We build handling robots and sell them through dealers who install complete cells. We need a floor-mounted six-axis arm with a gripper, for assembly and machine loading.

1. Build 300 a year for the middle of the market. Cost matters, but early failures would cost our dealers more.
2. Carry 10 kg at the grip, centred within 20 mm of the tool axis, or 8 kg centred 60 mm beyond the grip. Reach 1,475 mm from the base axis to the tool face.
3. Turn the three main axes at 100°/s or more, and the wrist axes at 280°/s or more.
4. Sweep at least 280° about the base. Bend the wrist 120° either way, and turn the tool through 600° with its air connected.
5. Repeat a position within ±0.15 mm.
6. Weigh no more than 180 kg without the cabinet.
7. Fit our floor layout: four M16 anchor studs on a 250 mm square and two 10 mm pins 374 mm apart. The foot, with its fittings, must stay within 450 × 600 mm.
8. Provide an ISO 9409-1-40-4-M6 tool face. The gripper must take our carriers' 14 mm square lug, whose 12 mm long head sits on a 9 mm neck.
9. Run from our cabinet: 200 V for six servomotors totalling 4,050 W, 24 V for brakes and 5 V for encoders. Air comes at 6 bar. All services arrive at the foot.
10. Hold the arm and the load if power or air fails. Know every axis position when power returns.
11. Survive a full-speed overrun of a main axis with, at worst, a cheap piece to replace.
12. Work in a 40 °C hall with dust and oil mist.
13. Let a dealer's fitter change any motor without disturbing a joint's main bearings.

---

**What the stretched arm asks**

The worst static case is the arm level, with 10 kg at the grip. The grip is 132 mm beyond the tool face and 257 mm from the wrist bend. The payload alone gives 10 × 9.81 × 1.557 = 153 N m at the shoulder, J2. With the estimated link masses the total is about 590 N m at J2 and 245 N m at the elbow, J3. I allow twice gravity in hard moves.

**Decisions**

1. **A short upper arm and a long forearm.** Reach is 50 + 500 + 800 + 125 = 1,475 mm. Equal 650 mm links would hang the elbow's estimated 26 kg another 150 mm out, adding 38 N m at J2. The price is folding: the forearm meets the turret beyond about 137°, so J3's limits, 125° either way, lie well inside that.

2. **One upper arm, at the side.** A fork would steady the elbow from both sides. Its second cheek would need the space where the J2 motor stands, which reaches 195 mm to the other side of the centre plane. The single arm is a cast box. At mid-length its two 80 × 6 mm flanks alone give about 128,000 mm³, so J2's 1,200 N m peak causes about 9 MPa. Stiffness matters more than strength here.

3. **Cables through the joints.** An outside loop would catch on machines. A motor on the joint axis would block the centre, so J1 to J4 use hollow reducers with a spur pair beside them. On J1 to J3, 25:75 teeth of module 1.5 put the motor 75 mm off-axis. Its frame, 100 mm square at most, then starts at least 25 mm out, clear of the 45 mm cable tube. Acetal liners protect the harness.

4. **Gearing sized by axis.** Continuous output is the lesser of motor torque through the gearing and the reducer's rating.

| Axis | Needed, N m | Available, N m | Motor and ratio |
|---|---|---|---|
| J1 | no gravity torque | 410 | 1 kW, 159:1 |
| J2 | about 590 | 660 | 1.5 kW, 159:1 |
| J3 | about 245 | 265 | 750 W, 144:1 |
| J4 | about 30, wrist bent square | 65 | 400 W, 80:1 |
| J5 | 29.6 | 30 | 200 W, 80:1 |
| J6 | about 11, with seal drag and motion | 20 | 200 W, 50:1 |

   J1's bearings see about 590 + 93 × 9.81 × 0.05 = 640 N m of tilt, or 1,280 N m at twice gravity. The reducer is rated for 1,850 N m.

5. **Wrist motors in the forearm.** Concentric shafts from the elbow would keep mass back, but they would have to share J4's lined 23 mm bore with two air hoses and an earth wire. Two 200 W motors therefore lie across the forearm and drive through toothed belts. They cost 1.3 × 9.81 × (0.575 + 0.475) = 13 N m at J3. J5's reducer sits in one cheek. J6's drive enters through the other cheek on a cross shaft and a mitre pair. Bending J5 also turns J6's input, which the controller must correct.

6. **Air that doesn't wind up.** Hoses wrapped round an 84 mm tool body need 264 mm of slack a turn, and J6 makes two turns end to end. A two-way rotary union removes that loop. Its ring stays with the wrist while the tool adaptor turns inside three PTFE seals. From the forearm on, the hoses follow J5 only.

7. **A grip by shape.** Each finger has a square nest for half the lug. The 8 kg case gives 8 × 2 × 9.81 × 0.06 = 9.4 N m at the grip, which the walls carry without relying on friction. Thin rubber pads take up play. The bought gripper has a pilot check valve that holds pressure.

8. **Stops that bend.** A soft S355 pin in a polyurethane sleeve meets a cast ear on J1 to J3. On J1 and J2 the 20 mm neck yields at about 20³ / 6 × 355 = 473 N m. At a 25 mm lever that limits the first force to 19 kN, rising to an estimated 26 kN as the steel hardens. The pin is pulled out by its thread and replaced. J3's pin meets its ear 1° past either limit, at 126°. The sleeve squashes through up to 3° and the neck bends through about 3° more, to 132°. There the forearm's axis passes 500 × sin 48° = 372 mm from J2. The turret reaches 239 mm from J2, and the air hoses, which stand some 20 mm off the forearm's cover, reach 117 mm from its axis. That leaves 372 - 239 - 117 = 16 mm. With limits 10° wider, the forearm would strike the turret before the pin had stopped it.

9. **A harness that twists in free lengths.** Each link up to the forearm has one clamp. The sharpest case is J4: 270° over 0.79 m is 342° a metre, on cable made for 360°. J2's cores carry 8.7 A against 10.4 A allowed in a warm bundle. A lithium cell in the base is to keep the encoder counts; its board is drawn, but cell and holder aren't in the model yet.

**Making 300 a year**

- **Housings, links and covers:** A356 sand castings. Die-casting tools would be hard to recover at this volume, and weldments would need many joints around the bearing seats. Structural walls are 6 mm and draft is 1°. Machined faces carry 3 to 5 mm of stock.
- **Gears:** 16MnCr5, turned, hobbed, case-hardened and ground.
- **Shafts, tubes and tool flange:** turned steel. The cross shaft and flange use 42CrMo4.
- **Roll hub, fingers, tool adaptor and union ring:** 6061-T6. The two union pieces are hard anodised for their sliding faces.
- **Panels and brackets:** laser-cut sheet. The harness brackets have one bend.
- **Cover gaskets:** 1 mm NBR, die-cut and squeezed to 0.8 mm.
- **Bought:** motors with brakes and encoders, reducers, bearings, belts, pulleys, mitre gears, seals, connectors and the gripper.

**Assembly and service**

1. Build the J2, J3 and J4 drives as bench cartridges.
2. Screw J1's reducer to the turret from below. Bolt its gear case into the base, lower the turret, then fit the case screws, seal and motor through the base's underside.
3. Fit the J2 cartridge and upper arm, then the elbow with its two cartridges.
4. Build the wrist between the forearm's cheeks and tension both belts.
5. Draw the harness through and clamp it. Bolt on the forearm, then close the covers.
6. Fit the union, adaptor, gripper and fingers. Grease the drives and store the encoder zeros at the marks.

J2's motor comes out behind the ribbed cover, J3's and J4's through the elbow cap, and the wrist motors behind the forearm covers.

**Check against the brief**

| Need | Verdict |
|---|---|
| 1. Volume and price | Processes suit 300 a year; not costed, and the life of drives, belts and harness has still to be worked out |
| 2. Payload and reach | Reach met at 1,475 mm. Static load met by calculation only: on estimated masses J3 needs 245 of 265 N m, and J5, at 29.6 of 30, has almost no reserve. Weigh the links; a joint that falls short needs a larger drive |
| 3. Speed | Drives set for 120°/s or more on main axes and 330°/s or more at the wrist; to be tested under load |
| 4. Travel | Met: 320° at the base, ±145° bend, 720° at the tool |
| 5. Repeatability | To be tested. J1's spur play of 0.16 mm gives 0.16 / 56.25 / 53 × 1,475 = 0.08 mm at the tool face |
| 6. Mass | Met by a piece-by-piece estimate of 161 kg, against 180; to be weighed. The specification's 151.5 kg with gripper must then be corrected |
| 7. Floor and foot | Met: 400 mm wide and about 540 mm long over the fittings, within 450 × 600; M16 studs on a 250 mm square, 10 mm pins 374 mm apart |
| 8. Tool face and lug | Tool face met: four M6 on a 40 mm circle, 50 mm rim. Lug open: the 14.1 × 12.1 mm nest has 2.5 mm corner radii, which foul a sharp-edged head. The buyer must confirm edges rounded to at least 2.5 mm, or the nest's corners need relief |
| 9. Supplies | Met: motors total 4,050 W; 24 V for brakes, 5 V for encoders and 6 bar air also enter at the foot's panel |
| 10. Failure | Holding the arm met by calculation: J2's brake holds 7.8 × 159 = 1,240 N m against 590 and J3's 367 N m against 245, before losses; J4's and J5's hold 110 each against 30, J6's 68 against 2. Grip holding to be tested, and encoder back-up once its cell and holder are in the model |
| 11. Overrun | To be tested on J1 to J3. By calculation J3's bent pin stops the forearm and its hoses 16 mm clear of the turret |
| 12. Environment | Covers and shafts sealed; to be tested. Motor heat in the closed castings at 40 °C must be worked out before release, as J2 and J5 run near their motors' ratings |
| 13. Motor change | Not yet met: the main bearings stay undisturbed, but the arm must be propped first, because each motor carries its joint's brake. J1 also requires unbolting and hoisting the robot. Dealers need a stand that holds it by the anchor holes before anyone reaches underneath, and a fitted prop for the arm; both have still to be designed, the stand against tipping too |

Other trade-offs remain. The harness has no break connectors, and its forearm clamp is reached only by removing the forearm. At full J5 bend the rear air fitting clears the fork by an estimated 2 mm, so the first castings need checking there.

I have drawn neither stand nor prop, and both hold up the release of the model below. The prop has to bear the arm without its payload, up to 590 - 153 = 437 N m at J2.

design.py (build123d, millimetres) builds the pieces and their assembly, and ends with product, the parts list, where each made piece names the folder of its shop programs. Its other words: bodies: what moves as one, the first standing still; joins: how the copies of a body hold; joints: a tree, each at 0 in the pose drawn; stops: copies that meet at the end of a range; couples: gears, screws, belts and cables; cables: drawn only; order: each copy with the way it comes from, and how far; show: about six seconds of the product at work; stands: false if it is held, hung or bolted down; mounted: what a wall, door or bench holds; yearly: how many are made in a year; spec: the ratings, loads, sizes and flows of such a product; drives: what moves each axis; tools: tool points with their payload; unit: two parts of one bought reducer or screw. Part 1 of 5:

FILE: design.py
"""Six-axis handling robot: 10 kg payload, 1475 mm reach, single-sided upper arm."""

import math
from dataclasses import dataclass, replace
from functools import cache

from build123d import *


# ---------------------------------------------------------------- Axes
SHOULDER_OFFSET, SHOULDER_HEIGHT = 50, 510
ARM_LENGTH, FOREARM_LENGTH, WRIST_LENGTH = 500, 800, 125
POSE = dict(J1=-15, J2=17, J3=92, J4=10, J5=-22, J6=0)  # from the zero pose: arm upright and straight, facing the front
# The controller keeps the links off the floor and the base. This short arm's forearm meets the turret at 137.5 to 151 degrees of J3 either way,
# as J2 and J4 stand, and its air hoses do from 135, so J3's 250 degrees lie inside that, and its stops hold it clear in every pose.
TRAVEL = dict(J1=(-160, 160), J2=(-105, 140), J3=(-125, 125), J4=(-270, 270), J5=(-145, 145), J6=(-360, 360))

# ---------------------------------------------------------------- Foundry and shop standards
WALL, COVER_WALL, STOCK, RIDGE_STOCK, DRAFT = 6, 4, 3, 5, 1  # patterns and core boxes get R3 in the inside corners that are drawn sharp
FIT, WIDE_FIT, LEAD_IN = 0.03, 0.1, 0.5  # play of a pilot, and of one over 100 across; its chamfer
SLIP, PRESS, FIRM_PRESS = 0.02, 0.01, 0.04  # play of a hub or an outer ring; interference of an inner ring, and of a cable tube or stop pin
# Lead-ins for shaft seals (DIN 3760): the shaft's cone, by its diameter, ends inside the lip; the seat has a steeper one
SEAL_CONE, SEAL_CONE_ANGLE, SEAL_MOUTH, SEAL_MOUTH_ANGLE = {45: 5, 32: 4}, 20, 1.5, 30
DRILL_POINT, JIG_DRILL_POINT = 140, 118
PITCH = {3: 0.5, 4: 0.7, 5: 0.8, 6: 1, 8: 1.25, 10: 1.5, 16: 2}
TAP_DRILL = {3: 2.5, 4: 3.3, 5: 4.2, 6: 5, 8: 6.8, 10: 8.5}
CLEARANCE = {3: 3.4, 4: 4.5, 5: 5.5, 6: 6.6, 8: 9, 10: 11, 16: 18}
COUNTERBORE = {4: 8, 5: 10, 6: 11, 8: 15, 10: 18}
COUNTERSINK = 8.96  # ISO 10642 M4
SPOT_FACE, SPOT_DEPTH = {8: 16, 10: 20}, 1.5  # under a head that would stand on the cast skin
EDGE_BREAK = 0.3  # milled round the joint faces; scraped by hand before painting where a well, notch or seat opens in the uneven cast skin
CAP_HEAD = {3: (5.5, 2.5), 4: (7, 3), 5: (8.5, 4), 6: (10, 5), 8: (13, 6), 10: (16, 8)}  # across, key
WASHER = {8: (8.4, 16, 1.6), 10: (10.5, 20, 2), 16: (17, 30, 3)}  # ISO 7089
DOWEL_LENGTH = {4: 10, 6: 14, 8: 20}
DOWEL_SPARE = 0.5  # the hole that a pin enters is so much deeper than it needs
DIAMOND_PRESS = 0.02  # interference of a diamond pin's p6 shank
DIAMOND_LAND = 0.15  # of a diamond pin's diameter; with FIT of play, its hole may lie 0.1 nearer or further than it should
GASKET, GASKET_GAP = 1, 0.8  # NBR sheet under every cover, as cut and as squeezed; the flanges of cartridges, reducers and forearm take liquid sealant


def polar(r, degrees, x=0, y=0):
    return x + r * math.cos(math.radians(degrees)), y + r * math.sin(math.radians(degrees))


def ring(pcd, count, start=0, x=0, y=0):
    return [polar(pcd / 2, start + 360 * k / count, x, y) for k in range(count)]


def corners(width, height, x=0, y=0):
    return [(x + u * width / 2, y + v * height / 2) for u, v in ((1, 1), (-1, 1), (-1, -1), (1, -1))]


def both_sides(points):
    return [(x, side * y) for x, y in points for side in ((1, -1) if y else (1,))]


def mirrored(points):
    """The same points as seen from the other side of a joint."""
    return [(x, -y) for x, y in points]


def rounded(width, height, r, x=0, y=0):
    """The corner circles of a rounded rectangle."""
    return [(u, v, r) for u, v in corners(width - 2 * r, height - 2 * r, x, y)]


def grown(circles, by):
    return [(x, y, r + by) for x, y, r in circles]


def above(z, x=0, y=0, turn=0):
    """A face that looks toward +Z."""
    return Plane((x, y, z), x_dir=(*polar(1, turn), 0), z_dir=(0, 0, 1))


def below(z, x=0, y=0, turn=0):
    """A face that looks toward -Z."""
    return Plane((x, y, z), x_dir=(*polar(1, turn), 0), z_dir=(0, 0, -1))


# ---------------------------------------------------------------- Drive cartridges of J1 to J4
@dataclass(frozen=True)
class Motor:
    """AC servomotor with brake and absolute encoder. Its flange is at z = 0 and its shaft points to +Z."""
    watts: int
    torque: float
    brake: float
    frame: int
    pilot: int
    pcd: int
    screw: int
    flange: int
    shaft: int
    shaft_length: int
    length: int
    grams: int


MOTOR_1000 = Motor(1000, 3.18, 3.9, 100, 95, 115, 8, 10, 19, 35, 146, 4900)
MOTOR_1500 = Motor(1500, 4.9, 7.8, 100, 95, 115, 8, 10, 19, 35, 260, 8500)
MOTOR_750 = Motor(750, 2.39, 2.55, 80, 70, 90, 6, 8, 19, 35, 136, 3400)
MOTOR_400 = Motor(400, 1.27, 1.37, 60, 50, 70, 5, 7, 14, 35, 124, 1700)
MOTOR_200 = Motor(200, 0.64, 1.37, 60, 50, 70, 5, 7, 14, 25, 104, 1300)
KEY, KEY_GAP = {19: (6, 2.8), 14: (5, 2.3), 10: (3, 1.5)}, 0.3  # DIN 6885, by the shaft: side of the key, depth in the hub; the gap over it
MOTOR_PILOT_HEIGHT, BRAKE_LENGTH, ENCODER_LENGTH = 3, 28, 24
PLUG = {100: 18, 80: 18, 60: 13}  # by frame
MOTOR_SCREW_LENGTH = {8: 20, 6: 16, 5: 16}  # their holes end short of the grease
O_RING_CORD, O_RING_GLAND, MOTOR_RING = 2, 1.6, 50


@dataclass(frozen=True)
class Stage:
    """Spur stage round a hollow axis, with the cable tube that runs through it."""
    teeth: int
    pinion_teeth: int
    bore: int
    pcd: int
    recess: int
    sleeve: int
    pinion_bore: int
    pinion_hub: int
    tube: int
    tube_bore: int
    seal: int

    @property
    def centres(self):
        return MODULE * (self.teeth + self.pinion_teeth) / 2

    @property
    def gear_holes(self):
        return ring(self.pcd, 6)


MODULE, BACKLASH, GEAR_WIDTH, GEAR_WEB, PINION_WIDTH, PINION_HUB = 1.5, 0.08, 14, 8, 16, 12
MAIN_STAGE = Stage(75, 25, 54, 63, 96, 72, 19, 33, 45, 39, 55)
ROLL_STAGE = Stage(48, 30, 38, 47, 57, 56, 14, 30, 32, 27, 42)
CASE_PLATE, CASE_FLOOR, SEAL_WIDTH, SPIGOT_HEIGHT, JOINT_GAP, DOWEL = 12, 18, 7, 5, 3, 8
MOUNT_SEAT, HUB_THICKNESS, LUG_R, LINER_WALL = 19, 18, 56, 2
SEAL_SUNK, SEAL_SEAT = 6, 9  # the lip seal goes in from the motor's side, in sight, once the reducer is home and has centred the tube
# New grease goes in behind the reducer, and the old comes out of its flange. Both ports are reached from outside.
INLET_SLOPE, INLET_SUNK, OUTLET_D, RIB_HALF = 20, 10, 11, 11


@dataclass(frozen=True)
class Stop:
    """A soft steel pin in a polyurethane sleeve stands in the link, at the radius r, and meets an ear of the gear case."""
    r: int
    neck: int
    shank: int
    seat: int
    ear: int
    overrun: int  # degrees from the controller's limit to the first touch

    @property
    def boss(self):
        return self.shank / 2 + 14

    def ears(self, first, last):
        """Where the ears stand, for a pin that travels between these angles of the case."""
        beyond = self.overrun + math.degrees(math.asin((self.ear / 2 + self.neck) / self.r))
        return first - beyond, last + beyond


# The sleeve takes a slow overrun. At full speed, reach and load the neck bends by a third of a radian, and the pin is then renewed:
#   J1 and J2 bring up to 200 J; the neck of 20 yields at 470 to 650 N m, which is 19 to 26 kN on the ear and up to 140 MPa on the seat.
#   J3 brings 95 J; the neck of 16 yields at 240 to 330 N m, which is 10 to 13 kN and 115 MPa. The castings yield at 165.
#   Folding, J3's sleeve touches at 126 degrees. With the sleeve squashed flat and the neck bent, it stops at about 132; the air hoses are clear of the turret's crown to 135.
J1_STOP, J2_STOP, J3_STOP = Stop(170, 20, 25, 52, 60, 3), Stop(170, 20, 25, 52, 50, 3), Stop(153, 16, 22, 40, 36, 1)
STOP_LEVER, STOP_NECK, BUFFER_HEIGHT, EAR_DROP, EAR_REACH = 25, 49, 26, 2, 15
STOP_ROOT = STOP_LEVER - EAR_DROP - JOINT_GAP  # how far behind the link's seat the neck begins
J2_STOP_ANGLE, J3_STOP_ANGLE = 13, 290  # on the upper arm
J1_TURN = -45  # of its cartridge in the base
MARK_TICK, J2_MARK_X = 10, -24


@dataclass(frozen=True)
class Cartridge:
    """Gear case with its hollow reducer. The link that holds it ends at z = 0; the motor lies toward +X."""
    flange: int
    height: int
    recess: int
    mount_pcd: int
    mount_screw: int
    reducer: int
    reducer_flange: int
    pilot: int
    case_pcd: int
    case_screw: int
    back: int
    output: int
    output_pcd: int
    output_screw: int
    spigot: int
    stage: Stage
    motor: Motor
    ratio: int
    rated: int
    inlet_angle: int
    zero: tuple  # angle of the zero tick, and how far it lies beside that radius
    stop: Stop = None
    ears: tuple = ()
    lug_angle: int = None
    bracket_angle: int = None
    notched: bool = False  # the mounting screws lie in open notches
    from_behind: bool = False  # the reducer's screws go in from the motor's side

    @property
    def face(self):
        return self.height + JOINT_GAP

    @property
    def gear_top(self):
        return self.back - 4

    @property
    def floor(self):
        return self.gear_top - GEAR_WIDTH - 2

    @property
    def motor_face(self):
        return self.floor - CASE_FLOOR

    @property
    def seal_back(self):
        return self.motor_face + SEAL_SUNK + SEAL_SEAT - SEAL_WIDTH

    @property
    def mount_holes(self):
        return ring(self.mount_pcd, 6, 30)

    @property
    def dowel_holes(self):
        return ring(self.mount_pcd, 2, 60)

    @property
    def case_holes(self):
        return ring(self.case_pcd, 12, 15)[1:-1] if self.from_behind else ring(self.case_pcd, 8, 22.5)

    @property
    def case_dowel(self):
        return [(0, self.case_pcd / 2)]

    @property
    def output_holes(self):
        return ring(self.output_pcd, 8, 22.5)

    @property
    def output_dowel(self):
        return [(self.output_pcd / 2, 0)]

    @property
    def output_dowel_d(self):
        return min(self.output_screw, DOWEL)

    @property
    def motor_holes(self):
        return ring(self.motor.pcd, 4, 45, self.stage.centres)

    @property
    def motor_seal(self):
        """Depth of the face that presses the motor's O-ring: the end of its pilot, or its flange where the pilot is small."""
        return MOTOR_PILOT_HEIGHT if self.motor.pilot > MOTOR_RING else 0

    @property
    def inlet(self):
        """The grease nipple's seat. Its drilling slopes down to the chamber, under the reducer's O-ring."""
        r, slope = self.flange / 2 - INLET_SUNK, math.tan(math.radians(INLET_SLOPE))
        return Plane((*polar(r, self.inlet_angle), (r - self.pilot / 2) * slope), x_dir=(*polar(1, self.inlet_angle + 90), 0), z_dir=(*polar(1, self.inlet_angle), slope))

    def outlet(self, r):
        """A face at the radius r on the way to the reducer's drain screw."""
        return Plane((*polar(-r, self.inlet_angle), CASE_PLATE + self.reducer_flange / 2), x_dir=(0, 0, 1), z_dir=(*polar(-1, self.inlet_angle), 0))

    @property
    def drain(self):
        return self.outlet(self.reducer / 2 - 1)

    @property
    def cup(self):
        """Outline of the gear chamber with its motor pad."""
        x, y = self.motor_holes[0]
        edge = self.motor.frame / 2 - y + 1
        return [(0, 0, self.case_pcd / 2 + self.case_screw + 2), (x, -y, edge), (x, y, edge)]

    @property
    def opening(self):
        return grown(self.cup, 4)


MAIN = Cartridge(290, 35, 240, 266, 10, 190, 16, 160, 175, 8, -35, 148, 112, 10, 80, MAIN_STAGE, MOTOR_1000, 53, 410, inlet_angle=180, zero=(90 - J1_TURN, 0),
                 stop=J1_STOP, ears=(90 - J1_TURN,), lug_angle=120, notched=True, from_behind=True)  # one ear ends the travel both ways
SHOULDER = Cartridge(290, 35, 240, 270, 10, 220, 12, 184, 200, 8, -47, 172, 132, 10, 80, MAIN_STAGE, MOTOR_1500, 53, 785, inlet_angle=225, zero=(90, J2_MARK_X + MARK_TICK),
                     stop=J2_STOP, ears=J2_STOP.ears(*(J2_STOP_ANGLE + q for q in TRAVEL["J2"])), lug_angle=230, bracket_angle=180, notched=True)
ELBOW = Cartridge(268, 30, 212, 244, 10, 180, 12, 150, 166, 6, -33, 138, 112, 8, 80, MAIN_STAGE, MOTOR_750, 48, 265, inlet_angle=0, zero=(270, MARK_TICK),
                  stop=J3_STOP, ears=J3_STOP.ears(*(J3_STOP_ANGLE - 180 - q for q in TRAVEL["J3"][::-1])), lug_angle=300, bracket_angle=270)
ROLL = Cartridge(236, 30, 190, 214, 8, 135, 12, 110, 123, 6, -12, 100, 80, 6, 60, ROLL_STAGE, MOTOR_400, 50, 76, inlet_angle=180, zero=(0, 0))

# ---------------------------------------------------------------- Base: Z up, connector box toward +Y
PLINTH_R, PLINTH_HEIGHT, DRUM_R, BASE_HEIGHT = 200, 130, 161, 248
ANCHOR_SQUARE, ANCHOR_BOSS, ANCHOR_SPOT, ANCHOR_SEAT, ANCHOR_HEIGHT = 250, 40, 36, 128, 151
ANCHOR_HOLES = corners(ANCHOR_SQUARE, ANCHOR_SQUARE)
SCALLOP_R = 23  # room in the drum for a socket of 24 on each anchor nut
DATUM_D, DATUM_HOLES = 10, ring(374, 2)  # they place the robot in its cell
BOTTOM_PLANE, BOTTOM_R, BOTTOM_WINDOW, BOTTOM_HOLES = below(8), 164, 146, ring(310, 8, 22.5)  # J1's motor comes out here, with the robot hoisted
BOX_WIDTH, BOX_HEIGHT, BOX_FACE = 200, 196, 285
PANEL_SIZE, PANEL_THICKNESS, PANEL_WINDOW = (190, 180), 4, (154, 148)
PANEL_PLANE = Plane((0, BOX_FACE, BOX_HEIGHT / 2), x_dir=(-1, 0, 0), z_dir=(0, 1, 0))
PANEL_HOLES = corners(174, 164) + [(0, 82), (0, -82)]
LID_PLANE = Plane((BOX_WIDTH / 2 - 5, 232, BOX_HEIGHT / 2), x_dir=(0, 0, 1), z_dir=(1, 0, 0))  # the back-up cell comes out on this lid
LID_SIZE, LID_WINDOW, LID_HOLES, LID_PAD = (118, 78), (92, 52), corners(104, 64), 14
J1_SEAT = above(BASE_HEIGHT, turn=J1_TURN)
BASE_STUDS = [(48, -82), (48, -52), (190, -70)]  # height and angle of the screws in plinth and drum

# ---------------------------------------------------------------- Turret: X to the rear, Y up, Z along J2
TURRET_FLOOR, TURRET_FRONT, TURRET_REAR, TURRET_R = 330, -203, 122, 153
TURRET_LEFT, TURRET_STEP, TURRET_RIGHT, TURRET_EDGE, PAD_HEIGHT = -135, 116, 150, 14, 4
TURRET_FOOT = [(TURRET_FRONT + 45, TURRET_FLOOR + 45, 45), (TURRET_REAR - 30, TURRET_FLOOR + 30, 30), (TURRET_REAR - 30, 552, 30)]
TURRET_SIDE = TURRET_FOOT + [(-SHOULDER_OFFSET, 596, TURRET_R)]
SHOULDER_BOSS = TURRET_FOOT + [(-SHOULDER_OFFSET, 534, TURRET_R)]
NECK_R = 119
J1_FLANGE = Plane((0, BASE_HEIGHT + MAIN.face, 0), x_dir=(1, 0, 0), z_dir=(0, -1, 0))
J1_FLOOR, J1_STOP_SUNK = 28, 4  # tapped from below for the J1 output screws
J1_STOP_ROOT = J1_FLANGE.shift_origin((-J1_STOP.r, J1_FLANGE.origin.Y, 0)).offset(-STOP_ROOT)
J2_SEAT = above(TURRET_RIGHT, -SHOULDER_OFFSET, SHOULDER_HEIGHT, turn=90)
FIN_SEAT = below(TURRET_LEFT, -SHOULDER_OFFSET, 558)
FIN_R, FIN_CUP_R, FIN_LENGTH, FIN_COUNT, FIN_FLANGE, FIN_ROOT = 141, 116, 152, 32, 10, 10
FIN_HOLES = ring(258, 4, 45)
HATCH_PLANE = Plane((TURRET_REAR + PAD_HEIGHT, 460, 0), x_dir=(0, 0, 1), z_dir=(1, 0, 0))
HATCH_SIZE, HATCH_WINDOW, HATCH_THICKNESS = (170, 150), (126, 106), 3
HATCH_HOLES = corners(148, 128)
TURRET_PLUGS = [(432, -86), (500, 8), (506, 116)]  # Y, Z of the screws in the front wall
HOIST_ANGLE, HOIST_SPAN = 60, 160  # two plugged M10 for swivel hoist rings, behind the crown

# ---------------------------------------------------------------- Upper arm: X from J2 to J3, Y forward, Z along J2
ARM_HUB = TURRET_RIGHT + SHOULDER.face
ELBOW_RIGHT = 115
ARM_HEAD = ELBOW_RIGHT + ELBOW.face
ARM_SEAM, ARM_SIDE, ARM_CROWN, BULGE_SIDE = 270, 290, 331, 155
ARM_OUTLINE = [(0, 0, 145), (ARM_LENGTH, 0, 133)]
CROWN_OUTLINE = [ARM_OUTLINE[0], (375, 0, 136)]
HEAD_OUTLINE = [(375, 0, 134), ARM_OUTLINE[1]]
BULGE = [(290, 20, 100), (290, -20, 100), (310, 0, 100)]  # it passes outside the J2 ears
ARM_WINDOWS = [[(0, 0, 100)], [(250, 0, 45), (320, 0, 45)], [(ARM_LENGTH, 0, 92)]]
ARM_COVER_HOLES = both_sides([polar(131, 145), (30, 130), (215, 126), (385, 121), polar(119, 35, ARM_LENGTH)])
COVER_SEAT = 8  # metal under the head of a cover screw
ARM_EARTH, SADDLE_PLACE, SADDLE_HOLES, SADDLE_LIFT = (170, -20), (250, -82), both_sides([(0, 23)]), 17
LAND_ANGLES, LAND_R, LAND_EDGE, LAND_PLUG = (90, 114), 143, 6, (-16, 237)  # the plug's place along the land and along J2
MARK_SIZE, MARK_THICKNESS = (34, 24), 5
MARK_PLANES = dict(J2=Plane((J2_MARK_X, 137, ARM_HUB + 13), x_dir=(1, 0, 0), z_dir=(0, 1, 0)), J3=Plane((ARM_LENGTH, 128, ARM_HEAD + 13), x_dir=(1, 0, 0), z_dir=(0, 1, 0)))
J2_STOP_PLACE, J3_STOP_PLACE, J3_STOP_SUNK = polar(J2_STOP.r, J2_STOP_ANGLE), polar(J3_STOP.r, J3_STOP_ANGLE, ARM_LENGTH), 4
J2_STOP_ROOT, J3_STOP_ROOT = below(ARM_HUB + STOP_ROOT, *J2_STOP_PLACE), below(ARM_HEAD + STOP_ROOT, *J3_STOP_PLACE)
J2_FLANGE, J3_FLANGE = below(ARM_HUB), below(ARM_HEAD, ARM_LENGTH)

# ---------------------------------------------------------------- Elbow: X along the forearm, Y down, Z along J3
ELBOW_R, ELBOW_LEFT, NOSE_FACE, NOSE_NECK = 136, -106, 198, 103
HUMP = [(-30, -62, 78), (142, -142, 20), (142, -30, 20), (-30, -30, 78)]
HUMP_HALF = 56
J3_SEAT = above(ELBOW_RIGHT, turn=180)
J4_SEAT = Plane((NOSE_FACE, 0, 0), x_dir=(0, -1, 0), z_dir=(1, 0, 0))
CAP_SEAT, CAP_HEIGHT = below(ELBOW_LEFT), 22
J3_MOTOR_CORNERS = [(-x, y) for x, y in ELBOW.motor_holes[::3]]
CAP_WINDOW = [(0, 0, 86), *[(x, y, 12) for x, y in J3_MOTOR_CORNERS]]  # the J3 and J4 motors come out through it
CAP_OUTLINE = [(0, 0, 106), (*J3_MOTOR_CORNERS[0], 21), (-112, 0, 21), (*J3_MOTOR_CORNERS[1], 21)]
CAP_HOLES = both_sides([polar(96, 35), polar(96, 108), (-126, 0)])

# ---------------------------------------------------------------- Forearm: the elbow's axes, rolled about X
HUB_BACK, HUB_D, HUB_WIDTH, HUB_SPIGOT = NOSE_FACE + ROLL.face, 214, 12, 140
ROOT_FACE, ROOT_FLANGE, ROOT_COLLAR = HUB_BACK + HUB_WIDTH, 14, 179
ROOT_HOLES, ROOT_DOWEL = ring(196, 6), ring(196, 1, 30)
ROOT_PLANE = Plane((ROOT_FACE, 0, 0), x_dir=(0, 1, 0), z_dir=(-1, 0, 0))
FOREARM_ROWS = [  # x, half height, half width, fullness (0.55 is round)
    (ROOT_FACE + 12, 87, 87, 0.55), (300, 80, 82, 0.6), (350, 76, 85, 0.72), (405, 74, 93, 0.82), (470, 74, 96, 0.85),
    (540, 75, 96, 0.85), (610, 76, 96, 0.85), (680, 76, 96, 0.85), (740, 73, 96, 0.85), (FOREARM_LENGTH, 70, 96, 0.85)]
COVER_OUTLINE = [(425, 0, 80), (FOREARM_LENGTH, 0, 80)]
CHEEK_IN, CHEEK_OUT, FOREARM_HALF, FORK_DEPTH, FOREARM_COVER_SEAT = 48, 62, FOREARM_ROWS[-1][2], 118, 12
FOREARM_COVER_BOSSES = [(*p, r) for r, places in ((14, [(405, 55), (655, 57)]), (8, [(530, 61), polar(56, 55, FOREARM_LENGTH), (FOREARM_LENGTH - 60, 0)])) for p in both_sides(places)]
FOREARM_COVER_HOLES = [(x, y) for x, y, _ in FOREARM_COVER_BOSSES]
CHEEK_TIP = 67  # from J5 to the edge that bears its zero tick
PORT_X, PORT_D, PORT_SEAT, PORT_WINDOW = 388, 22, 86, 36
FOREARM_EARTH, HOSE_CLIPS, HOSE_PITCH, HOSE_LIFT = (PORT_X, 34), [(540, 0), (680, 0)], 5, 4
PULLEY_TEETH, BELT_PITCH, BELT_WIDTH, PULLEY_WIDTH, PULLEY_Z = 30, 5, 9, 14, 75  # HTD 5M
BELT_LENGTH = dict(J5=600, J6=800)
# Pulleys and mitre gears are keyed, and held on their shafts by an end washer and its screw. J6's peak of 1.7 N m puts 25 MPa on a pulley's keyway and 32 on a mitre's
PULLEY_BORE, PULLEY_HUB, HUB_PROUD = MOTOR_200.shaft, 12.5, 0.5
KEY_LENGTH, END_WASHER, END_WASHER_THICKNESS, END_THREAD = {14: 10, 10: 12}, {14: 20, 10: 16}, 3, 9  # by the shaft
PULLEY_TIP = PULLEY_Z + PULLEY_HUB - HUB_PROUD
MOTOR_X = {j: FOREARM_LENGTH - (length - PULLEY_TEETH * BELT_PITCH) / 2 for j, length in BELT_LENGTH.items()}
PLATE_SIZE, PLATE_THICKNESS, PLATE_SLOTS, PLATE_SLIDE = (84, 98), 5, corners(56, 84), (-7, 3)  # 7 in to lay the belt on, 3 out to tension it
MOTOR_WINDOW, WINDOW_SHIFT = (92, 68), -6

# ---------------------------------------------------------------- Wrist: X along J6, Z along J5
WRIST_R, WRIST_HALF, WRIST_FACE, WRIST_WALL, WRIST_CORE, WRIST_ACCESS = 56, 46, 92, 34, 48, 55
NOSE_PLANE = Plane((WRIST_FACE, 0, 0), x_dir=(0, 1, 0), z_dir=(1, 0, 0))
WAVE_FLANGE, WAVE_FLANGE_WIDTH, WAVE_PILOT, WAVE_HOLES, WAVE_DOWEL = 93, 7, 72, ring(83, 6), ring(83, 1, 30)  # size 20 strain-wave units
# J5's unit is 38 long over its gear and crossed rollers, and its back cover adds 12 for the input shaft's bearing and seal; the shaft's second
# bearing lies in the output flange. It reaches through the cheek into a well in the wrist's flank.
WAVE_LENGTH, WAVE_COVER = 38, 12
BEND_END = PULLEY_Z - 1
BEND_FACE = BEND_END - WAVE_COVER - WAVE_LENGTH
BEND_OUTPUT, BEND_PILOT, BEND_WELL, BEND_SEAT = 56, 2, WAVE_PILOT + 2, BEND_FACE - 6
BEND_PLACES = ring(44, 8)
BEND_DOWEL, BEND_HOLES = BEND_PLACES[:1], BEND_PLACES[1:]  # J6's mitre gear passes under the dowel
TWIST_OUTPUT, TWIST_FACE, TWIST_HOLES, TWIST_DOWEL, TWIST_SPIGOT = 70, 111, ring(61, 6), ring(61, 1, 30), 30
SMALL_DOWEL = 4
# The 6902s are pressed on their inner rings alone. The 6809 is pressed into the wrist, which takes 0.014 of its least play of 0.018, and slides on its journal.
SUPPORT_BEARING, SHAFT_BEARING, SUPPORT_PRESS = (45, 58, 7), (15, 28, 7), 0.02  # bore, outside, width
# The mitre gears run in a closed room, filled with semi-fluid grease between a nipple and a drain screw. One shaft seal closes it round the
# cross shaft and one outboard of the 6809; that one is fitted and renewed through the cheek
CROSS_SEAL, WRIST_SEAL = (15, 25, 5), (45, 60, SEAL_WIDTH)
WRIST_SEAL_Z = WRIST_HALF - SEAL_SEAT
SUPPORT_Z = WRIST_SEAL_Z - SUPPORT_BEARING[2]
NIPPLE_X, NIPPLE_ANGLE = 62, 145
WRIST_INLET = Plane((NIPPLE_X, *polar(WRIST_R, NIPPLE_ANGLE)), x_dir=(1, 0, 0), z_dir=(0, *polar(1, NIPPLE_ANGLE)))
WRIST_DRAIN = Plane((0, WRIST_R - 3, 0), x_dir=(1, 0, 0), z_dir=(0, 1, 0))
CROSS_PILOT, CROSS_FLANGE, CROSS_FLANGE_WIDTH, CROSS_HOLES, CROSS_INNER = WRIST_SEAL[1] + 2, 86, 6, ring(74, 4, 45), 38
MITRE_TEETH, MITRE_BORE, MITRE_BACK, MITRE_HUB, MITRE_FRONT = 20, 10, 30, 24, 12
MITRE_TIP = MITRE_FRONT + HUB_PROUD
KEY_Z = {MITRE_BORE: (MITRE_FRONT + MITRE_BACK) / 2, PULLEY_BORE: (PULLEY_Z + PULLEY_TIP) / 2}
SHIM = 0.5  # the shims behind the mitre gears are picked to set their backlash
TOOL_RIM, TOOL_RECESS, TOOL_PCD, TOOL_DOWEL = 50, 25, 40, 6  # ISO 9409-1-40-4-M6
TOOL_HOLES, TOOL_DOWEL_PLACE = ring(TOOL_PCD, 4, 45), ring(TOOL_PCD, 1)

# ---------------------------------------------------------------- Gripper: Z along J6 from the tool flange
ADAPTOR_D, ADAPTOR_LENGTH, ADAPTOR_FLOOR, ADAPTOR_PILOT, ADAPTOR_BORE = 84, 36, 10, 3, 26
GRIPPER_HOLES, GRIPPER_DOWEL, GRIPPER_SPIGOT, GRIPPER_SPIGOT_HEIGHT, SPIGOT_SPARE = ring(74, 4), ring(74, 1, 45), 58, 3, 0.2
GRIPPER_FOOT, GRIPPER_LENGTH, GRIPPER_SECTION, GRIPPER_DRUM, JAW_HEIGHT, JAW_X, JAW_STROKE = 8, 78, (58, 44), 56, 8, 10, 8
# A piston of 40 at 6 bar gives 3.2 N m on the pinion and 315 N on each jaw. A pilot check valve on the gripper keeps the grip if the air fails
GRIP_TURN, GRIP_PINION, GRIP_TORQUE, VALVE_BLOCK = 90, 10, 3.2, (50, 10, 22)
# Tools and work carriers are taken by a lug of 14 square, with a head 12 long over a neck 9 thick. Each finger has a nest for half of it, whose square
# walls take every force and moment without friction and without wedging the jaws apart; the pads only take up the play. The worst moment of the
# load diagram, 9.4 N m (8 kg at 60 from the grip, in J1's hardest move of 2 g), puts under 50 MPa on the walls
GRIP_LUG, GRIP_HEAD, GRIP_NECK, NEST_PLAY, NEST_R, PAD_THICKNESS = 14, 12, 9, 0.1, 2.5, 1.5
PAD_SIZE = GRIP_LUG - 1, GRIP_HEAD - 1
FINGER_LENGTH, FINGER_WIDTH, FINGER_DEPTH, FINGER_FOOT = 20, 22, 25, 6
FINGER_FACE, NEST_FLOOR, FINGER_BLADE = -1.5, 5, 11  # from the jaw's inner end
FINGER_HOLES = both_sides([(16, 5.5)])

# ---------------------------------------------------------------- Two-way rotary air union of J6, in the gripper's axes
# The hoses end on the union ring, which stands still with the wrist: notches in its skirt lie round the heads of the J6 reducer's screws. The adaptor
# turns in its three greased seals. From the two grooves between them, drillings in the adaptor lead to O-rings under the gripper's ports
JOURNAL_D, JOURNAL_PLAY, JOURNAL_CONE, UNION_TOP, UNION_END_PLAY = 60, 0.2, 3, 27, 0.5  # the hard anodising takes 0.08 of each play
SKIRT_BORE, SKIRT_END, NOTCH_PLAY = 78, WRIST_FACE + WAVE_FLANGE_WIDTH - WRIST_LENGTH, 0.5
UNION_SEAL, UNION_SEAL_Z = (64.9, 2.2), (8.75, 16.75, 24.75)  # diameter and width of the groove for a light-series PTFE rotary seal
AIR_GROOVE, AIR_GROOVE_Z, AIR_WAY, AIR_RISER = (63, 3), (12.5, 21), 2.5, 3  # so far forward, the fittings pass the fork's cheek at the ends of J5's travel
FITTING_D, FITTING_LENGTH, FITTING_THREAD, FITTING_SUNK = 8, 15, 4, 1
AIR_PORTS = [Plane((0, FITTING_SUNK - ADAPTOR_D / 2, z), x_dir=(0, 0, 1), z_dir=(0, -1, 0)) for z in AIR_GROOVE_Z]
GRIPPER_PORTS, PORT_RING = ring(44, 2, 90), 4  # in the end of its spigot; the bore of their O-rings
PORT_RING_FLOOR = ADAPTOR_LENGTH - GRIPPER_SPIGOT_HEIGHT - O_RING_GLAND
UNION_PLUGS = [Plane((*polar(ADAPTOR_D / 2, a), 2.5), z_dir=(*polar(1, a), 0)) for a in (25, 90)]  # plugged M8 for sensor holders, behind the seals

# ---------------------------------------------------------------- Panel fittings and harness
CONNECTOR_PLACES, CONNECTOR_WINDOW, CONNECTOR_HOLES = [(x, 24) for x in (-52, 0, 52)], (35, 65), corners(32, 83)  # size 10 B
AIR_PLACE, AIR_THREAD, EARTH_PLACE, PANEL_BRACKET = (56, -50), 20, (-56, -54), below(0, 0, 6, turn=-90)
BOARD_SIZE, BOARD_THICKNESS, BOARD_HOLES, STANDOFF_LENGTH = (84, 44), 1.6, corners(76, 36), 10
BATTERY_SOCKET, SOCKET_PITCH, HOLDER_Y = (22, -12), 2, 8
HOLDER_HOLES = [(side * 23.25, HOLDER_Y - side * 6) for side in (1, -1)]  # AA cell holder
BRACKET_WIDTH, BRACKET_THICKNESS, BRACKET_TOE, BRACKET_LEG, BRACKET_HEIGHT, SLEEVE_HEIGHT = 32, 4, 30, 60, 118, 100  # toe and leg from the joint's axis; the leg bears 200 N sideways
BRACKET_HOLES, TOE_WIDTH, TOE_END = [(36, 0), (46, 0)], 18, 43  # the toe lies between two of J4's output screws
SLEEVE_D, SLEEVE_LENGTH, SLEEVE_GROOVE, LUG_THICKNESS, LUG_LENGTH = 38, 30, 1.5, 1.5, 18
SLEEVE_X = BRACKET_LEG - BRACKET_THICKNESS - SLEEVE_D / 2
# Two ties hold each sleeve. Each lies in a groove of the sleeve and goes through two closed slots of the leg, round the bridge between them.
TIE_WIDTH, TIE_THICKNESS, TIE_PLACES, TIE_SLOT, TIE_BRIDGE = 7.6, 1.8, (-7.5, 7.5), (11, 6), 12
TIE_SLOTS = [rounded(*TIE_SLOT, 1.5, *p) for p in both_sides([(SLEEVE_HEIGHT + z, (TIE_BRIDGE + TIE_SLOT[1]) / 2) for z in TIE_PLACES])]
BUNDLE_D, ARM_BUNDLE_D, THIN_BUNDLE_D = 30, 26, 19  # through J1, through J2 and J3, through J4: the cables fill 69, 68 and 64 per cent


# ================================================================ Shapes that the pieces are built from
def outline(circles):
    """The face inside a band stretched round circles (x, y, r), which are listed anticlockwise."""
    if len(circles) == 1:
        return Face(Wire.make_circle(circles[0][2], Plane((*circles[0][:2], 0))))
    following = circles[1:] + circles[:1]
    ways = [math.degrees(math.atan2(b[1] - a[1], b[0] - a[0]) - math.acos((a[2] - b[2]) / math.dist(a[:2], b[:2]))) for a, b in zip(circles, following)]
    edges = []
    for (x, y, r), (u, v, s), come, go in zip(circles, following, ways[-1:] + ways, ways):
        edges.append(Edge.make_three_point_arc(*(polar(r, come + (go - come) % 360 * part, x, y) for part in (0, 0.5, 1))))
        edges.append(Edge.make_line(polar(r, go, x, y), polar(s, go, u, v)))
    return Face(Wire(edges))


def prism(circles, z0, z1, plane=Plane.XY):
    return plane * Solid.extrude(Pos(0, 0, z0) * outline(circles), (0, 0, z1 - z0))


def rod(d, z0, z1, at=(0, 0), plane=Plane.XY):
    return plane * Solid.make_cylinder(d / 2, abs(z1 - z0), Plane((*at, min(z0, z1))))


def drafted(circles, z0, z1, edge=0, draft=DRAFT):
    """A body that has its outline at z0 and narrows toward z1, where its edge is rounded."""
    body = Solid.extrude_taper(outline(circles), (0, 0, abs(z1 - z0)), draft)
    if edge:
        body = body.fillet(edge, body.faces().sort_by(Axis.Z)[-1].edges())
    return Pos(0, 0, z0) * (body if z1 > z0 else body.mirror(Plane.XY))


def parted(circles, low, high, edges=(0, 0)):
    """A body that is widest on the parting, z = 0."""
    return drafted(circles, 0, high, edges[1]).fuse(drafted(circles, 0, low, edges[0]))


def slab(x0, x1, y0, y1, half):
    """Trims a flange that stands square to the parting, so that its faces have draft."""
    return parted(rounded(x1 - x0, y1 - y0, 2, (x0 + x1) / 2, (y0 + y1) / 2), -half, half)


def blended(bodies, radius):
    """One body from several, filleted where they meet."""
    whole = bodies[0].fuse(*bodies[1:])
    return whole.fillet(radius, new_edges(*bodies, combined=whole))


def turned(profile, plane=Plane.XY):
    """A body of revolution about Z through the corners (r, z); a third number rounds that corner."""
    section = Face(Wire.make_polygon([(p[0], 0, p[1]) for p in profile]))
    for r, z, radius in (p for p in profile if len(p) == 3):
        section = section.fillet_2d(radius, [section.vertices().sort_by_distance((r, 0, z))[0]])
    return plane * Solid.revolve(section, 360, Axis.Z)


ALONG_X, SEAM_ASIDE = Plane.YZ, Plane.YZ.rotated((100, 0, 0))
ALONG_Y = Plane((0, 0, 0), x_dir=(1, 0, 0), z_dir=(0, 1, 0))


# ================================================================ Machined features. Each lies under a plane that looks toward the tool.
@dataclass
class Skim:
    """An open face, cleaned up to its plane."""
    name: str
    plane: Plane
    circles: list
    stock: float = STOCK
    land: float = 0  # how far in from the outline the face reaches, if it is a rim

    def solids(self):
        return [prism(grown(self.circles, 5), 0, self.stock + 2, self.plane)]


@dataclass
class Pocket:
    """A floor on the plane with upright walls, round an island if there is one."""
    name: str
    plane: Plane
    circles: list
    height: float
    cutter: float = 20
    island: list = None
    cast: bool = False  # its room is cast, with stock on the floor and walls

    def solids(self):
        room = prism(self.circles, 0, self.height + 1, self.plane)
        return [room - prism(self.island, 0, self.height + 1, self.plane) if self.island else room]


@dataclass
class Bore:
    """A round seat; cored is the diameter that is open before it is cut. A seat that fits has a lead-in."""
    name: str
    plane: Plane
    d: float
    depth: float
    cored: float = 0
    fit: bool = True
    stock: float = 0
    in_line: bool = False  # it is bored to size from the far side, with the seat that faces it
    lead: tuple = (LEAD_IN, 45)  # its depth, and its angle from the axis
    sunk: bool = False  # its mouth lies in a bore that is little wider

    def solids(self):
        r, (deep, angle) = self.d / 2, self.lead
        mouth = [(r, -deep), (r + deep * math.tan(math.radians(angle)), 0)] if self.fit else [(r, self.stock + 0.5)]
        return [turned([(0, -self.depth), (r, -self.depth), *mouth, (0, mouth[-1][1])], self.plane)]


@dataclass
class Holes:
    """Drilled, reamed, tapped or flat-bottomed holes; d is a tapped hole's thread and depth its full thread."""
    name: str
    plane: Plane
    points: list
    d: float
    depth: float
    kind: str = "drill"
    stock: float = 0
    deeper: float = 0  # the drill goes on so far
    jig: bool = False
    eased: bool = False  # a seal passes over its mouth, which is chamfered
    walled: bool = False  # a wall close by leaves room for a slim chamfer mill only

    @property
    def drill(self):
        return TAP_DRILL[self.d] if self.kind == "tap" else self.d - 0.2 * (self.kind == "ream")

    @property
    def drilled_depth(self):
        return self.depth + self.deeper + (2 * PITCH[self.d] if self.kind == "tap" else 1.5 * (self.kind == "ream" and not self.jig))

    @property
    def point(self):
        return 0 if self.kind == "flat" else self.drill / 2 / math.tan(math.radians((JIG_DRILL_POINT if self.jig else DRILL_POINT) / 2))

    def solids(self):
        r, top = self.d / 2, self.stock + 0.5
        pilot = [(self.drill / 2, -self.drilled_depth), (self.drill / 2, -self.depth)] if self.drilled_depth > self.depth else []
        hole = turned([(0, -self.drilled_depth - self.point), *pilot, (r, -self.depth), (r, top), (0, top)])
        return [self.plane * Pos(*p) * hole for p in self.points]


@dataclass
class Keyseat:
    """A closed seat for a round-ended key, along X."""
    name: str
    plane: Plane
    length: float
    width: float
    depth: float

    @property
    def circles(self):
        return [(side * (self.length - self.width) / 2, 0, self.width / 2) for side in (-1, 1)]

    def solids(self):
        return [prism(self.circles, -self.depth, 1, self.plane)]

    def key(self):
        return prism(self.circles, -self.depth, self.width - self.depth)


@dataclass
class EdgeBreak:
    """The outline of a cut face is broken by EDGE_BREAK, which is not drawn"""
    name: str
    plane: Plane

    def solids(self):
        return []


@dataclass
class BackFace:
    """A seat for screw heads behind a flange, cut with a disc round the rim, whose edge is then broken."""
    name: str
    plane: Plane
    inner: float
    rim: float
    depth: float
    width: float = 6

    def solids(self):
        top, bottom = -self.depth, -self.depth - self.width
        return [turned([(self.inner / 2, top), (self.rim / 2 + 1, top), (self.rim / 2 + 1, bottom), (self.inner / 2, bottom)], self.plane)]


@dataclass
class Tick:
    """A V-groove of 90 degrees along Y, cut inward over an edge."""
    name: str
    plane: Plane
    x: float
    start: float
    end: float
    depth: float = 0.8

    def solids(self):
        v = [(0, -self.depth), (self.depth + 0.5, 0.5), (-self.depth - 0.5, 0.5)]
        groove = Solid.extrude(Face(Wire.make_polygon([(self.x + u, self.start, z) for u, z in v])), (0, self.end - self.start, 0))
        return [self.plane * groove, self.plane * Pos(self.x, self.end) * turned([*v[:2], (0, 0.5)])]


def machine(features):
    """Cuts the features from the part that is being built."""
    add([solid for feature in features for solid in feature.solids()], mode=Mode.SUBTRACT)


def dowel_holes(name, plane, points, d, spare=DOWEL_SPARE):
    return Holes(name, plane, points, d, DOWEL_LENGTH[d] / 2 + spare, "ream")


def spot_faced(name, seats, d, depth):
    """Tapped holes in the cast skin, each with a cut seat for its screw's head."""
    return [cut for seat in seats for cut in (Bore(f"{name}, spot face", seat.offset(SPOT_DEPTH), SPOT_FACE[d], SPOT_DEPTH, fit=False, stock=1), Holes(name, seat, [(0, 0)], d, depth, "tap"))]


def keyseat(shaft, z):
    width, in_hub = KEY[shaft]
    return Keyseat("Keyseat", Plane((shaft / 2, 0, z), x_dir=(0, 0, 1), z_dir=(1, 0, 0)), KEY_LENGTH[shaft], width, width - in_hub + KEY_GAP)


def seal_seat(name, plane, d, cored, sunk=False):
    return Bore(name, plane, d, SEAL_SEAT, cored, lead=(SEAL_MOUTH, SEAL_MOUTH_ANGLE), sunk=sunk)


def cartridge_seat(c, plane, joint):
    return [
        Skim(f"{joint} cartridge face", plane, [(0, 0, c.flange / 2 + 14 * (joint == "J1"))], RIDGE_STOCK if joint == "J4" else STOCK, land=72),
        Holes(f"{joint} cartridge screws", plane, c.mount_holes, c.mount_screw, 19, "tap"),
        dowel_holes(f"{joint} cartridge dowels", plane, c.dowel_holes, DOWEL, 0),
        EdgeBreak(f"Edge of the {joint} cartridge face", plane),
    ]


def output_seat(c, plane, joint):
    """What a link needs to sit on a reducer's output."""
    through = J1_FLOOR + 1 if c.from_behind else HUB_THICKNESS + STOCK + 1
    screws_ = (c.output_screw, 20.5, "tap") if c.from_behind else (CLEARANCE[c.output_screw], through)
    return [
        Bore(f"{joint} output pilot", plane, c.spigot, through, c.spigot - 2 * STOCK),
        Holes(f"{joint} output screws", plane, c.output_holes, *screws_),
        dowel_holes(f"{joint} output dowel", plane, c.output_dowel, c.output_dowel_d, 0),
    ]


def stop_seat(stop, root, sunk, joint):
    """The neck has room to bend in its recess."""
    return [Bore(f"{joint} stop pin recess", root.offset(sunk), stop.neck + 16, sunk, fit=False, stock=1),
            Holes(f"{joint} stop pin", root, [(0, 0)], stop.shank, stop.seat, "ream", jig=True)]


# ================================================================ Gear cases
@cache
def gear_case_skin(c):
    top = c.height - EAR_DROP
    with BuildPart() as skin:
        add(drafted([(0, 0, c.flange / 2)], -STOCK, c.height + STOCK))
        add(drafted(c.cup, -STOCK, c.motor_face - STOCK))
        add(drafted([(0, 0, c.recess / 2 + 1)], c.height + STOCK, CASE_PLATE + STOCK, 2, draft=2), mode=Mode.SUBTRACT)
        for a in (c.inlet_angle, c.inlet_angle + 180):
            add(drafted([(*polar(r, a), RIB_HALF) for r in (c.reducer / 2 + 4 + RIB_HALF, c.flange / 2 - RIB_HALF - 4)], CASE_PLATE, top, draft=2))
        for a in c.ears:
            foot, tip = c.flange / 2 - 14, c.stop.r + EAR_REACH
            add(Rot(0, 0, a) * drafted(rounded(tip - foot, c.stop.ear, 5, (foot + tip) / 2), -STOCK, top, 2))
        add(c.inlet * drafted(rounded(30, 60, 8, 0, 15), 30, 0, draft=10), mode=Mode.SUBTRACT)
    return skin.part


def gear_case_room(c):
    return drafted([(0, 0, c.pilot / 2 - STOCK)], CASE_PLATE + STOCK + 1, c.floor + STOCK, 3)


def case_lug(c):
    return below(c.motor_face, *polar(LUG_R, c.lug_angle), c.lug_angle)


def case_bracket(c):
    return below(c.motor_face, turn=c.bracket_angle)

def gear_case_cuts(c):
    s, m = c.stage, c.motor
    top, plate, floor, under, back = above(c.height), above(CASE_PLATE), above(c.floor), below(0), below(c.motor_face)
    pad, notch = below(c.motor_face, s.centres), COUNTERBORE[c.mount_screw] / 2
    notched = [a for a in range(30, 360, 60) if c.notched and all(abs((a - ear + 180) % 360 - 180) > 18 for ear in c.ears)]
    seats = [Pocket("Screw notch", above(MOUNT_SEAT), [(*polar(r, a), notch) for r in (c.mount_pcd / 2, c.flange / 2 + 4)], c.height - MOUNT_SEAT, 12) for a in notched]
    if wells := [polar(c.mount_pcd / 2, a) for a in range(30, 360, 60) if a not in notched]:
        seats.append(Holes("Screw wells", top, wells, 2 * notch, c.height - MOUNT_SEAT, "flat"))
    if c.from_behind:
        fittings = [Holes("Reducer screws", back, mirrored(c.case_holes), CLEARANCE[c.case_screw], CASE_PLATE + STOCK + 1 - c.motor_face)]
    else:
        fittings = [Holes("Reducer screws", plate, c.case_holes, c.case_screw, 16, "tap")]
    if c.lug_angle:
        fittings.append(Holes("Earth screw", case_lug(c), [(0, 0)], 4, 8, "tap"))
    if c.bracket_angle:
        fittings.append(Holes("Harness bracket", case_bracket(c), BRACKET_HOLES, 4, 9.5, "tap"))
    angle, aside = c.zero
    return [
        Skim("Motor face", back, c.cup),
        Pocket("Mounting face", under, [(0, 0, (c.stop.r + EAR_REACH if c.stop else c.flange / 2) + 22)], STOCK, island=grown(c.cup, 1)),
        Bore("Motor pilot", pad, m.pilot, MOTOR_PILOT_HEIGHT + 0.5),
        Bore("Pinion pocket", pad, MODULE * s.pinion_teeth + 4.5, c.gear_top + 3 - c.motor_face, fit=False),
        Bore("Motor O-ring seat", pad.offset(-c.motor_seal), MOTOR_RING + 2.5 * O_RING_CORD, O_RING_GLAND, MODULE * s.pinion_teeth, fit=False),
        Bore("Cable tube clearance", back, s.tube + 3, CASE_FLOOR + STOCK + 1, fit=False),
        Bore("Way in for the lip seal", back, s.seal + 4, SEAL_SUNK, s.tube + 3, fit=False),
        seal_seat("Lip seal seat", back.offset(-SEAL_SUNK), s.seal, s.tube + 3, sunk=True),
        Holes("Motor screws", back, c.motor_holes, m.screw, MOTOR_SCREW_LENGTH[m.screw] - m.flange + 2, "tap"),
        dowel_holes("Dowels", under, mirrored(c.dowel_holes), DOWEL),
        EdgeBreak("Edge of the mounting face", under),
        Skim("Rim", top, [(0, 0, c.flange / 2)], land=32),
        EdgeBreak("Edge of the rim", top),
        Bore("Reducer seat", plate.offset(STOCK), c.reducer + 4, STOCK, c.pilot - 2 * STOCK, fit=False),
        Bore("Reducer pilot", plate, c.pilot, CASE_PLATE + 2, c.pilot - 2 * STOCK),
        Bore("Chamber floor", floor.offset(STOCK), c.pilot - 9, STOCK, s.tube + 3, fit=False, stock=3),
        *seats,
        Holes("Mounting screws", above(MOUNT_SEAT), c.mount_holes, CLEARANCE[c.mount_screw], MOUNT_SEAT + 1),
        dowel_holes("Reducer dowel", plate, c.case_dowel, c.case_screw, 0),
        *fittings,
        Tick("Zero tick", above(c.height, turn=angle - 90), aside, c.flange / 2 + 3, c.flange / 2 - 12),
        Holes("Grease inlet", c.inlet, [(0, 0)], 6, 8, "tap", deeper=round(((c.flange - c.pilot) / 2 - INLET_SUNK + STOCK) / math.cos(math.radians(INLET_SLOPE))) - 8),
        Holes("Grease outlet", c.outlet(c.flange / 2), [(0, 0)], OUTLET_D, (c.flange - c.reducer) / 2 - 1, jig=True),
    ]


def gear_case(c):
    with BuildPart() as case:
        add(gear_case_skin(c))
        add(gear_case_room(c), mode=Mode.SUBTRACT)
        machine(gear_case_cuts(c))
    return case.part


def make_main_gear_case():
    return gear_case(MAIN)


def make_shoulder_gear_case():
    return gear_case(SHOULDER)


def make_elbow_gear_case():
    return gear_case(ELBOW)


def make_roll_gear_case():
    return gear_case(ROLL)


# ================================================================ Base
def base_stud_planes():
    slope = math.tan(math.radians(DRAFT))
    radii = [PLINTH_R - (z + STOCK) * slope if z < PLINTH_HEIGHT else DRUM_R - (z - PLINTH_HEIGHT) * slope for z, _ in BASE_STUDS]
    return [Plane((*polar(r - SPOT_DEPTH, a), z), z_dir=(*polar(1, a), 0)) for r, (z, a) in zip(radii, BASE_STUDS)]


def base_box(inset):
    return rounded(BOX_WIDTH - 2 * inset, BOX_FACE - 60, 10 - inset / 2, 0, (BOX_FACE + 60) / 2 + 5 - 3 * inset)


@cache
def base_skin():
    with BuildPart() as skin:
        add(drafted([(0, 0, PLINTH_R)], -STOCK, PLINTH_HEIGHT, 8))
        add(drafted([(0, 0, DRUM_R)], PLINTH_HEIGHT, BASE_HEIGHT + STOCK))
        fillet(skin.edges().filter_by_position(Axis.Z, PLINTH_HEIGHT - 1, PLINTH_HEIGHT + 1).sort_by(SortBy.LENGTH)[0], 4)
        add([drafted([(*p, SCALLOP_R)], BASE_HEIGHT + STOCK, PLINTH_HEIGHT) for p in ANCHOR_HOLES], mode=Mode.SUBTRACT)
        add(drafted(base_box(0), -STOCK, BOX_HEIGHT, 6))
    return skin.part


@cache
def base_room():
    with BuildPart() as room:
        ledge = BOTTOM_PLANE.origin.Z
        add(turned([(0, -40), (BOTTOM_R - 2, -40), (BOTTOM_R - 2, ledge - STOCK), (BOTTOM_WINDOW, ledge - STOCK), (BOTTOM_WINDOW, ledge + WALL), (PLINTH_R - WALL - 1, 18, 6),
                    (PLINTH_R - WALL - 2, PLINTH_HEIGHT - 9, 6), (DRUM_R - WALL - 1, PLINTH_HEIGHT - 9, 8), (DRUM_R - WALL - 2, BASE_HEIGHT - 16, 4), (0, BASE_HEIGHT - 16)]))
        add([prism([(*polar(r, a), 13) for r in (MAIN.mount_pcd / 2, DRUM_R)], -29, 0, J1_SEAT) for a in range(30, 360, 60)], mode=Mode.SUBTRACT)
        add(drafted(base_box(WALL), ledge + WALL + 1, BOX_HEIGHT - WALL, 4))
        add(prism(rounded(LID_SIZE[0] + 6, LID_SIZE[1] + 10, 8), -LID_PAD, 10, LID_PLANE) - prism(rounded(*LID_WINDOW, 7), -LID_PAD, -STOCK, LID_PLANE), mode=Mode.SUBTRACT)
        add(prism(rounded(*PANEL_WINDOW, 10), -20, 20, PANEL_PLANE))
        add(prism(MAIN.opening, -30, 30, J1_SEAT))
        add([prism([(*p, ANCHOR_BOSS / 2), (*polar(PLINTH_R, a), ANCHOR_BOSS / 2)], ledge, PLINTH_HEIGHT) for p, a in zip(ANCHOR_HOLES, range(45, 360, 90))], mode=Mode.SUBTRACT)
        add([rod(2 * (SCALLOP_R + WALL), PLINTH_HEIGHT - 9, BASE_HEIGHT, p) for p in ANCHOR_HOLES], mode=Mode.SUBTRACT)
        add([rod(16, -14, 0, p, BOTTOM_PLANE) for p in BOTTOM_HOLES], mode=Mode.SUBTRACT)
        add([rod(22, -20, 0, plane=p) for p in base_stud_planes()], mode=Mode.SUBTRACT)
    return room.part


def base_cuts():
    return [
        Skim("Sole", below(0), [(0, 0, PLINTH_R)], land=40),
        Skim("Sole of the box", below(0), rounded(BOX_WIDTH, 140, 10, 0, 65 - BOX_FACE)),
        EdgeBreak("Edge of the sole", below(0)),
        Bore("Bottom plate seat", below(0), 2 * BOTTOM_R + 2, BOTTOM_PLANE.origin.Z, 2 * BOTTOM_WINDOW, fit=False),
        Holes("Bottom plate screws", BOTTOM_PLANE, BOTTOM_HOLES, 5, 9.5, "tap"),
        Holes("Datum holes", below(0), DATUM_HOLES, DATUM_D, 10, "ream"),
        Holes("Anchor bolts", below(0), ANCHOR_HOLES, CLEARANCE[16], PLINTH_HEIGHT),
        *cartridge_seat(MAIN, J1_SEAT, "J1"),
        Holes("Anchor bolt seats", above(PLINTH_HEIGHT), ANCHOR_HOLES, ANCHOR_SPOT, PLINTH_HEIGHT - ANCHOR_SEAT, "flat", 4),
        Skim("Panel face", PANEL_PLANE, rounded(BOX_WIDTH, BOX_HEIGHT, 10), RIDGE_STOCK, land=36),
        EdgeBreak("Edge of the panel face", PANEL_PLANE),
        Holes("Panel screws", PANEL_PLANE, PANEL_HOLES, 5, 9, "tap"),
        Pocket("Battery lid seat", LID_PLANE, rounded(LID_SIZE[0] + 2, LID_SIZE[1] + 2, 8), 5, 12),
        Pocket("Battery window", LID_PLANE.offset(-STOCK - 2), rounded(*LID_WINDOW, 7), STOCK + 2, 12),
        Holes("Battery lid screws", LID_PLANE, LID_HOLES, 5, 9.5, "tap"),
        *spot_faced("Earth or accessory screw", base_stud_planes(), 8, 12),
    ]


def make_base():
    with BuildPart() as base:
        add(base_skin())
        add(base_room(), mode=Mode.SUBTRACT)
        machine(base_cuts())
    return base.part


# ================================================================ Turret
def turret_plug_planes():
    slope = math.tan(math.radians(DRAFT))
    return [Plane((TURRET_FRONT + abs(z) * slope + SPOT_DEPTH, y, z), z_dir=(-1, 0, 0)) for y, z in TURRET_PLUGS]


def hoist_planes():
    slope, (x, y, r) = math.tan(math.radians(DRAFT)), TURRET_SIDE[-1]
    return [Plane((*polar(r - HOIST_SPAN / 2 * slope - SPOT_DEPTH, HOIST_ANGLE, x, y), side * HOIST_SPAN / 2), z_dir=(*polar(1, HOIST_ANGLE), 0)) for side in (1, -1)]


def turret_stop_rib():
    """It ties the J1 stop pin to the neck, the floor and the front wall."""
    low, high = J1_STOP_ROOT.origin.Y - J1_STOP_SUNK, J1_STOP_ROOT.origin.Y + J1_STOP.seat + 2 * WALL
    return prism([(x, 0, J1_STOP.boss) for x in (-J1_STOP.r, -NECK_R - 14)], low - 5, high, ALONG_Y) & slab(2 * TURRET_FRONT, 0, low, SHOULDER_HEIGHT, TURRET_R)


def turret_shell(inset):
    side = parted(grown(TURRET_SIDE, -inset), TURRET_LEFT + PAD_HEIGHT + inset, TURRET_STEP - inset, (TURRET_EDGE - inset,) * 2)
    return side.fuse(drafted(grown(SHOULDER_BOSS, -inset), 0, TURRET_RIGHT - PAD_HEIGHT - inset, TURRET_EDGE - 4 - inset))


@cache
def turret_skin():
    foot = J1_FLANGE.origin.Y
    neck = rod(2 * NECK_R, foot - 10, TURRET_FLOOR + 24, plane=ALONG_Y) & slab(-TURRET_R, TURRET_R, foot - RIDGE_STOCK, SHOULDER_HEIGHT, TURRET_R)
    pad = parted(rounded(24, HATCH_SIZE[1] + 6, 5, HATCH_PLANE.origin.X - 8, HATCH_PLANE.origin.Y), -HATCH_SIZE[0] / 2 - 2, HATCH_SIZE[0] / 2 + 2, (3, 3))
    with BuildPart() as skin:
        add(blended([turret_shell(0), neck, pad], 2.5))
        add(turret_stop_rib())
        add(drafted([(*tuple(J2_SEAT.origin)[:2], SHOULDER.flange / 2 + 1)], TURRET_RIGHT - 20, TURRET_RIGHT + STOCK))
        add(drafted([(*tuple(FIN_SEAT.origin)[:2], FIN_R + 1)], TURRET_LEFT + 20, TURRET_LEFT - STOCK))
    return skin.part


@cache
def turret_room():
    foot, screw_ring = J1_FLANGE.origin.Y, MAIN.output_pcd / 2 + 12
    with BuildPart() as room:
        add(turret_shell(WALL))
        add(FIN_SEAT * drafted([(0, 0, FIN_R - 2)], -14, -WALL + 1, 3))
        add(HATCH_PLANE * drafted(rounded(HATCH_SIZE[0] - 8, HATCH_SIZE[1] - 6, 6), -14, -WALL + 1, 3))
        add(turned([(0, foot + J1_FLOOR), (screw_ring, foot + J1_FLOOR, 4), (screw_ring + 12, foot + HUB_THICKNESS, 8), (NECK_R - 10, foot + HUB_THICKNESS, 8),
                    (NECK_R - 10, TURRET_FLOOR + 30), (0, TURRET_FLOOR + 30)], ALONG_Y))
        add([rod(28, -30, 0, p, J2_SEAT) for p in SHOULDER.mount_holes + SHOULDER.dowel_holes], mode=Mode.SUBTRACT)
        add([rod(SHOULDER.flange - 4, -14, 0, plane=J2_SEAT), turret_stop_rib()], mode=Mode.SUBTRACT)
        add([rod(22, -23, 0, plane=p) for p in hoist_planes()], mode=Mode.SUBTRACT)
        add([rod(20, -22, 0, p, FIN_SEAT) for p in FIN_HOLES], mode=Mode.SUBTRACT)
        add([rod(18, -19, 0, p, HATCH_PLANE) for p in HATCH_HOLES], mode=Mode.SUBTRACT)
        add([rod(20, -17, 0, plane=p) for p in turret_plug_planes()], mode=Mode.SUBTRACT)
        add(prism(SHOULDER.opening, -40, 30, J2_SEAT))
        add(rod(2 * FIN_CUP_R - 8, -30, 30, plane=FIN_SEAT))
        add(prism(rounded(*HATCH_WINDOW, 14), -30, 20, HATCH_PLANE))
        add(rod(MAIN.spigot - 2 * STOCK, -40, 30, plane=J1_FLANGE))
    return room.part


def turret_cuts():
    return [
        *cartridge_seat(SHOULDER, J2_SEAT, "J2"),
        Skim("Ribbed cover face", FIN_SEAT, [(0, 0, FIN_R)], land=32),
        EdgeBreak("Edge of the ribbed cover face", FIN_SEAT),
        Holes("Ribbed cover screws", FIN_SEAT, FIN_HOLES, 6, 14, "tap"),
        Skim("J1 output face", J1_FLANGE, [(0, 0, NECK_R)], RIDGE_STOCK),
        EdgeBreak("Edge of the J1 output face", J1_FLANGE),
        *output_seat(MAIN, J1_FLANGE, "J1"),
        *stop_seat(J1_STOP, J1_STOP_ROOT, J1_STOP_SUNK, "J1"),
        Skim("Access plate face", HATCH_PLANE, rounded(*HATCH_SIZE, 5), 4),
        EdgeBreak("Edge of the access plate face", HATCH_PLANE),
        Holes("Access plate screws", HATCH_PLANE, HATCH_HOLES, 5, 11, "tap"),
        Tick("J1 zero tick", Plane((NECK_R, J1_FLANGE.origin.Y, 0), x_dir=(0, 0, -1), z_dir=(1, 0, 0)), 0, -3, 12, 1.5),
        *spot_faced("Accessory screw", turret_plug_planes(), 8, 10),
        *spot_faced("Hoist ring", hoist_planes(), 10, 16),
    ]
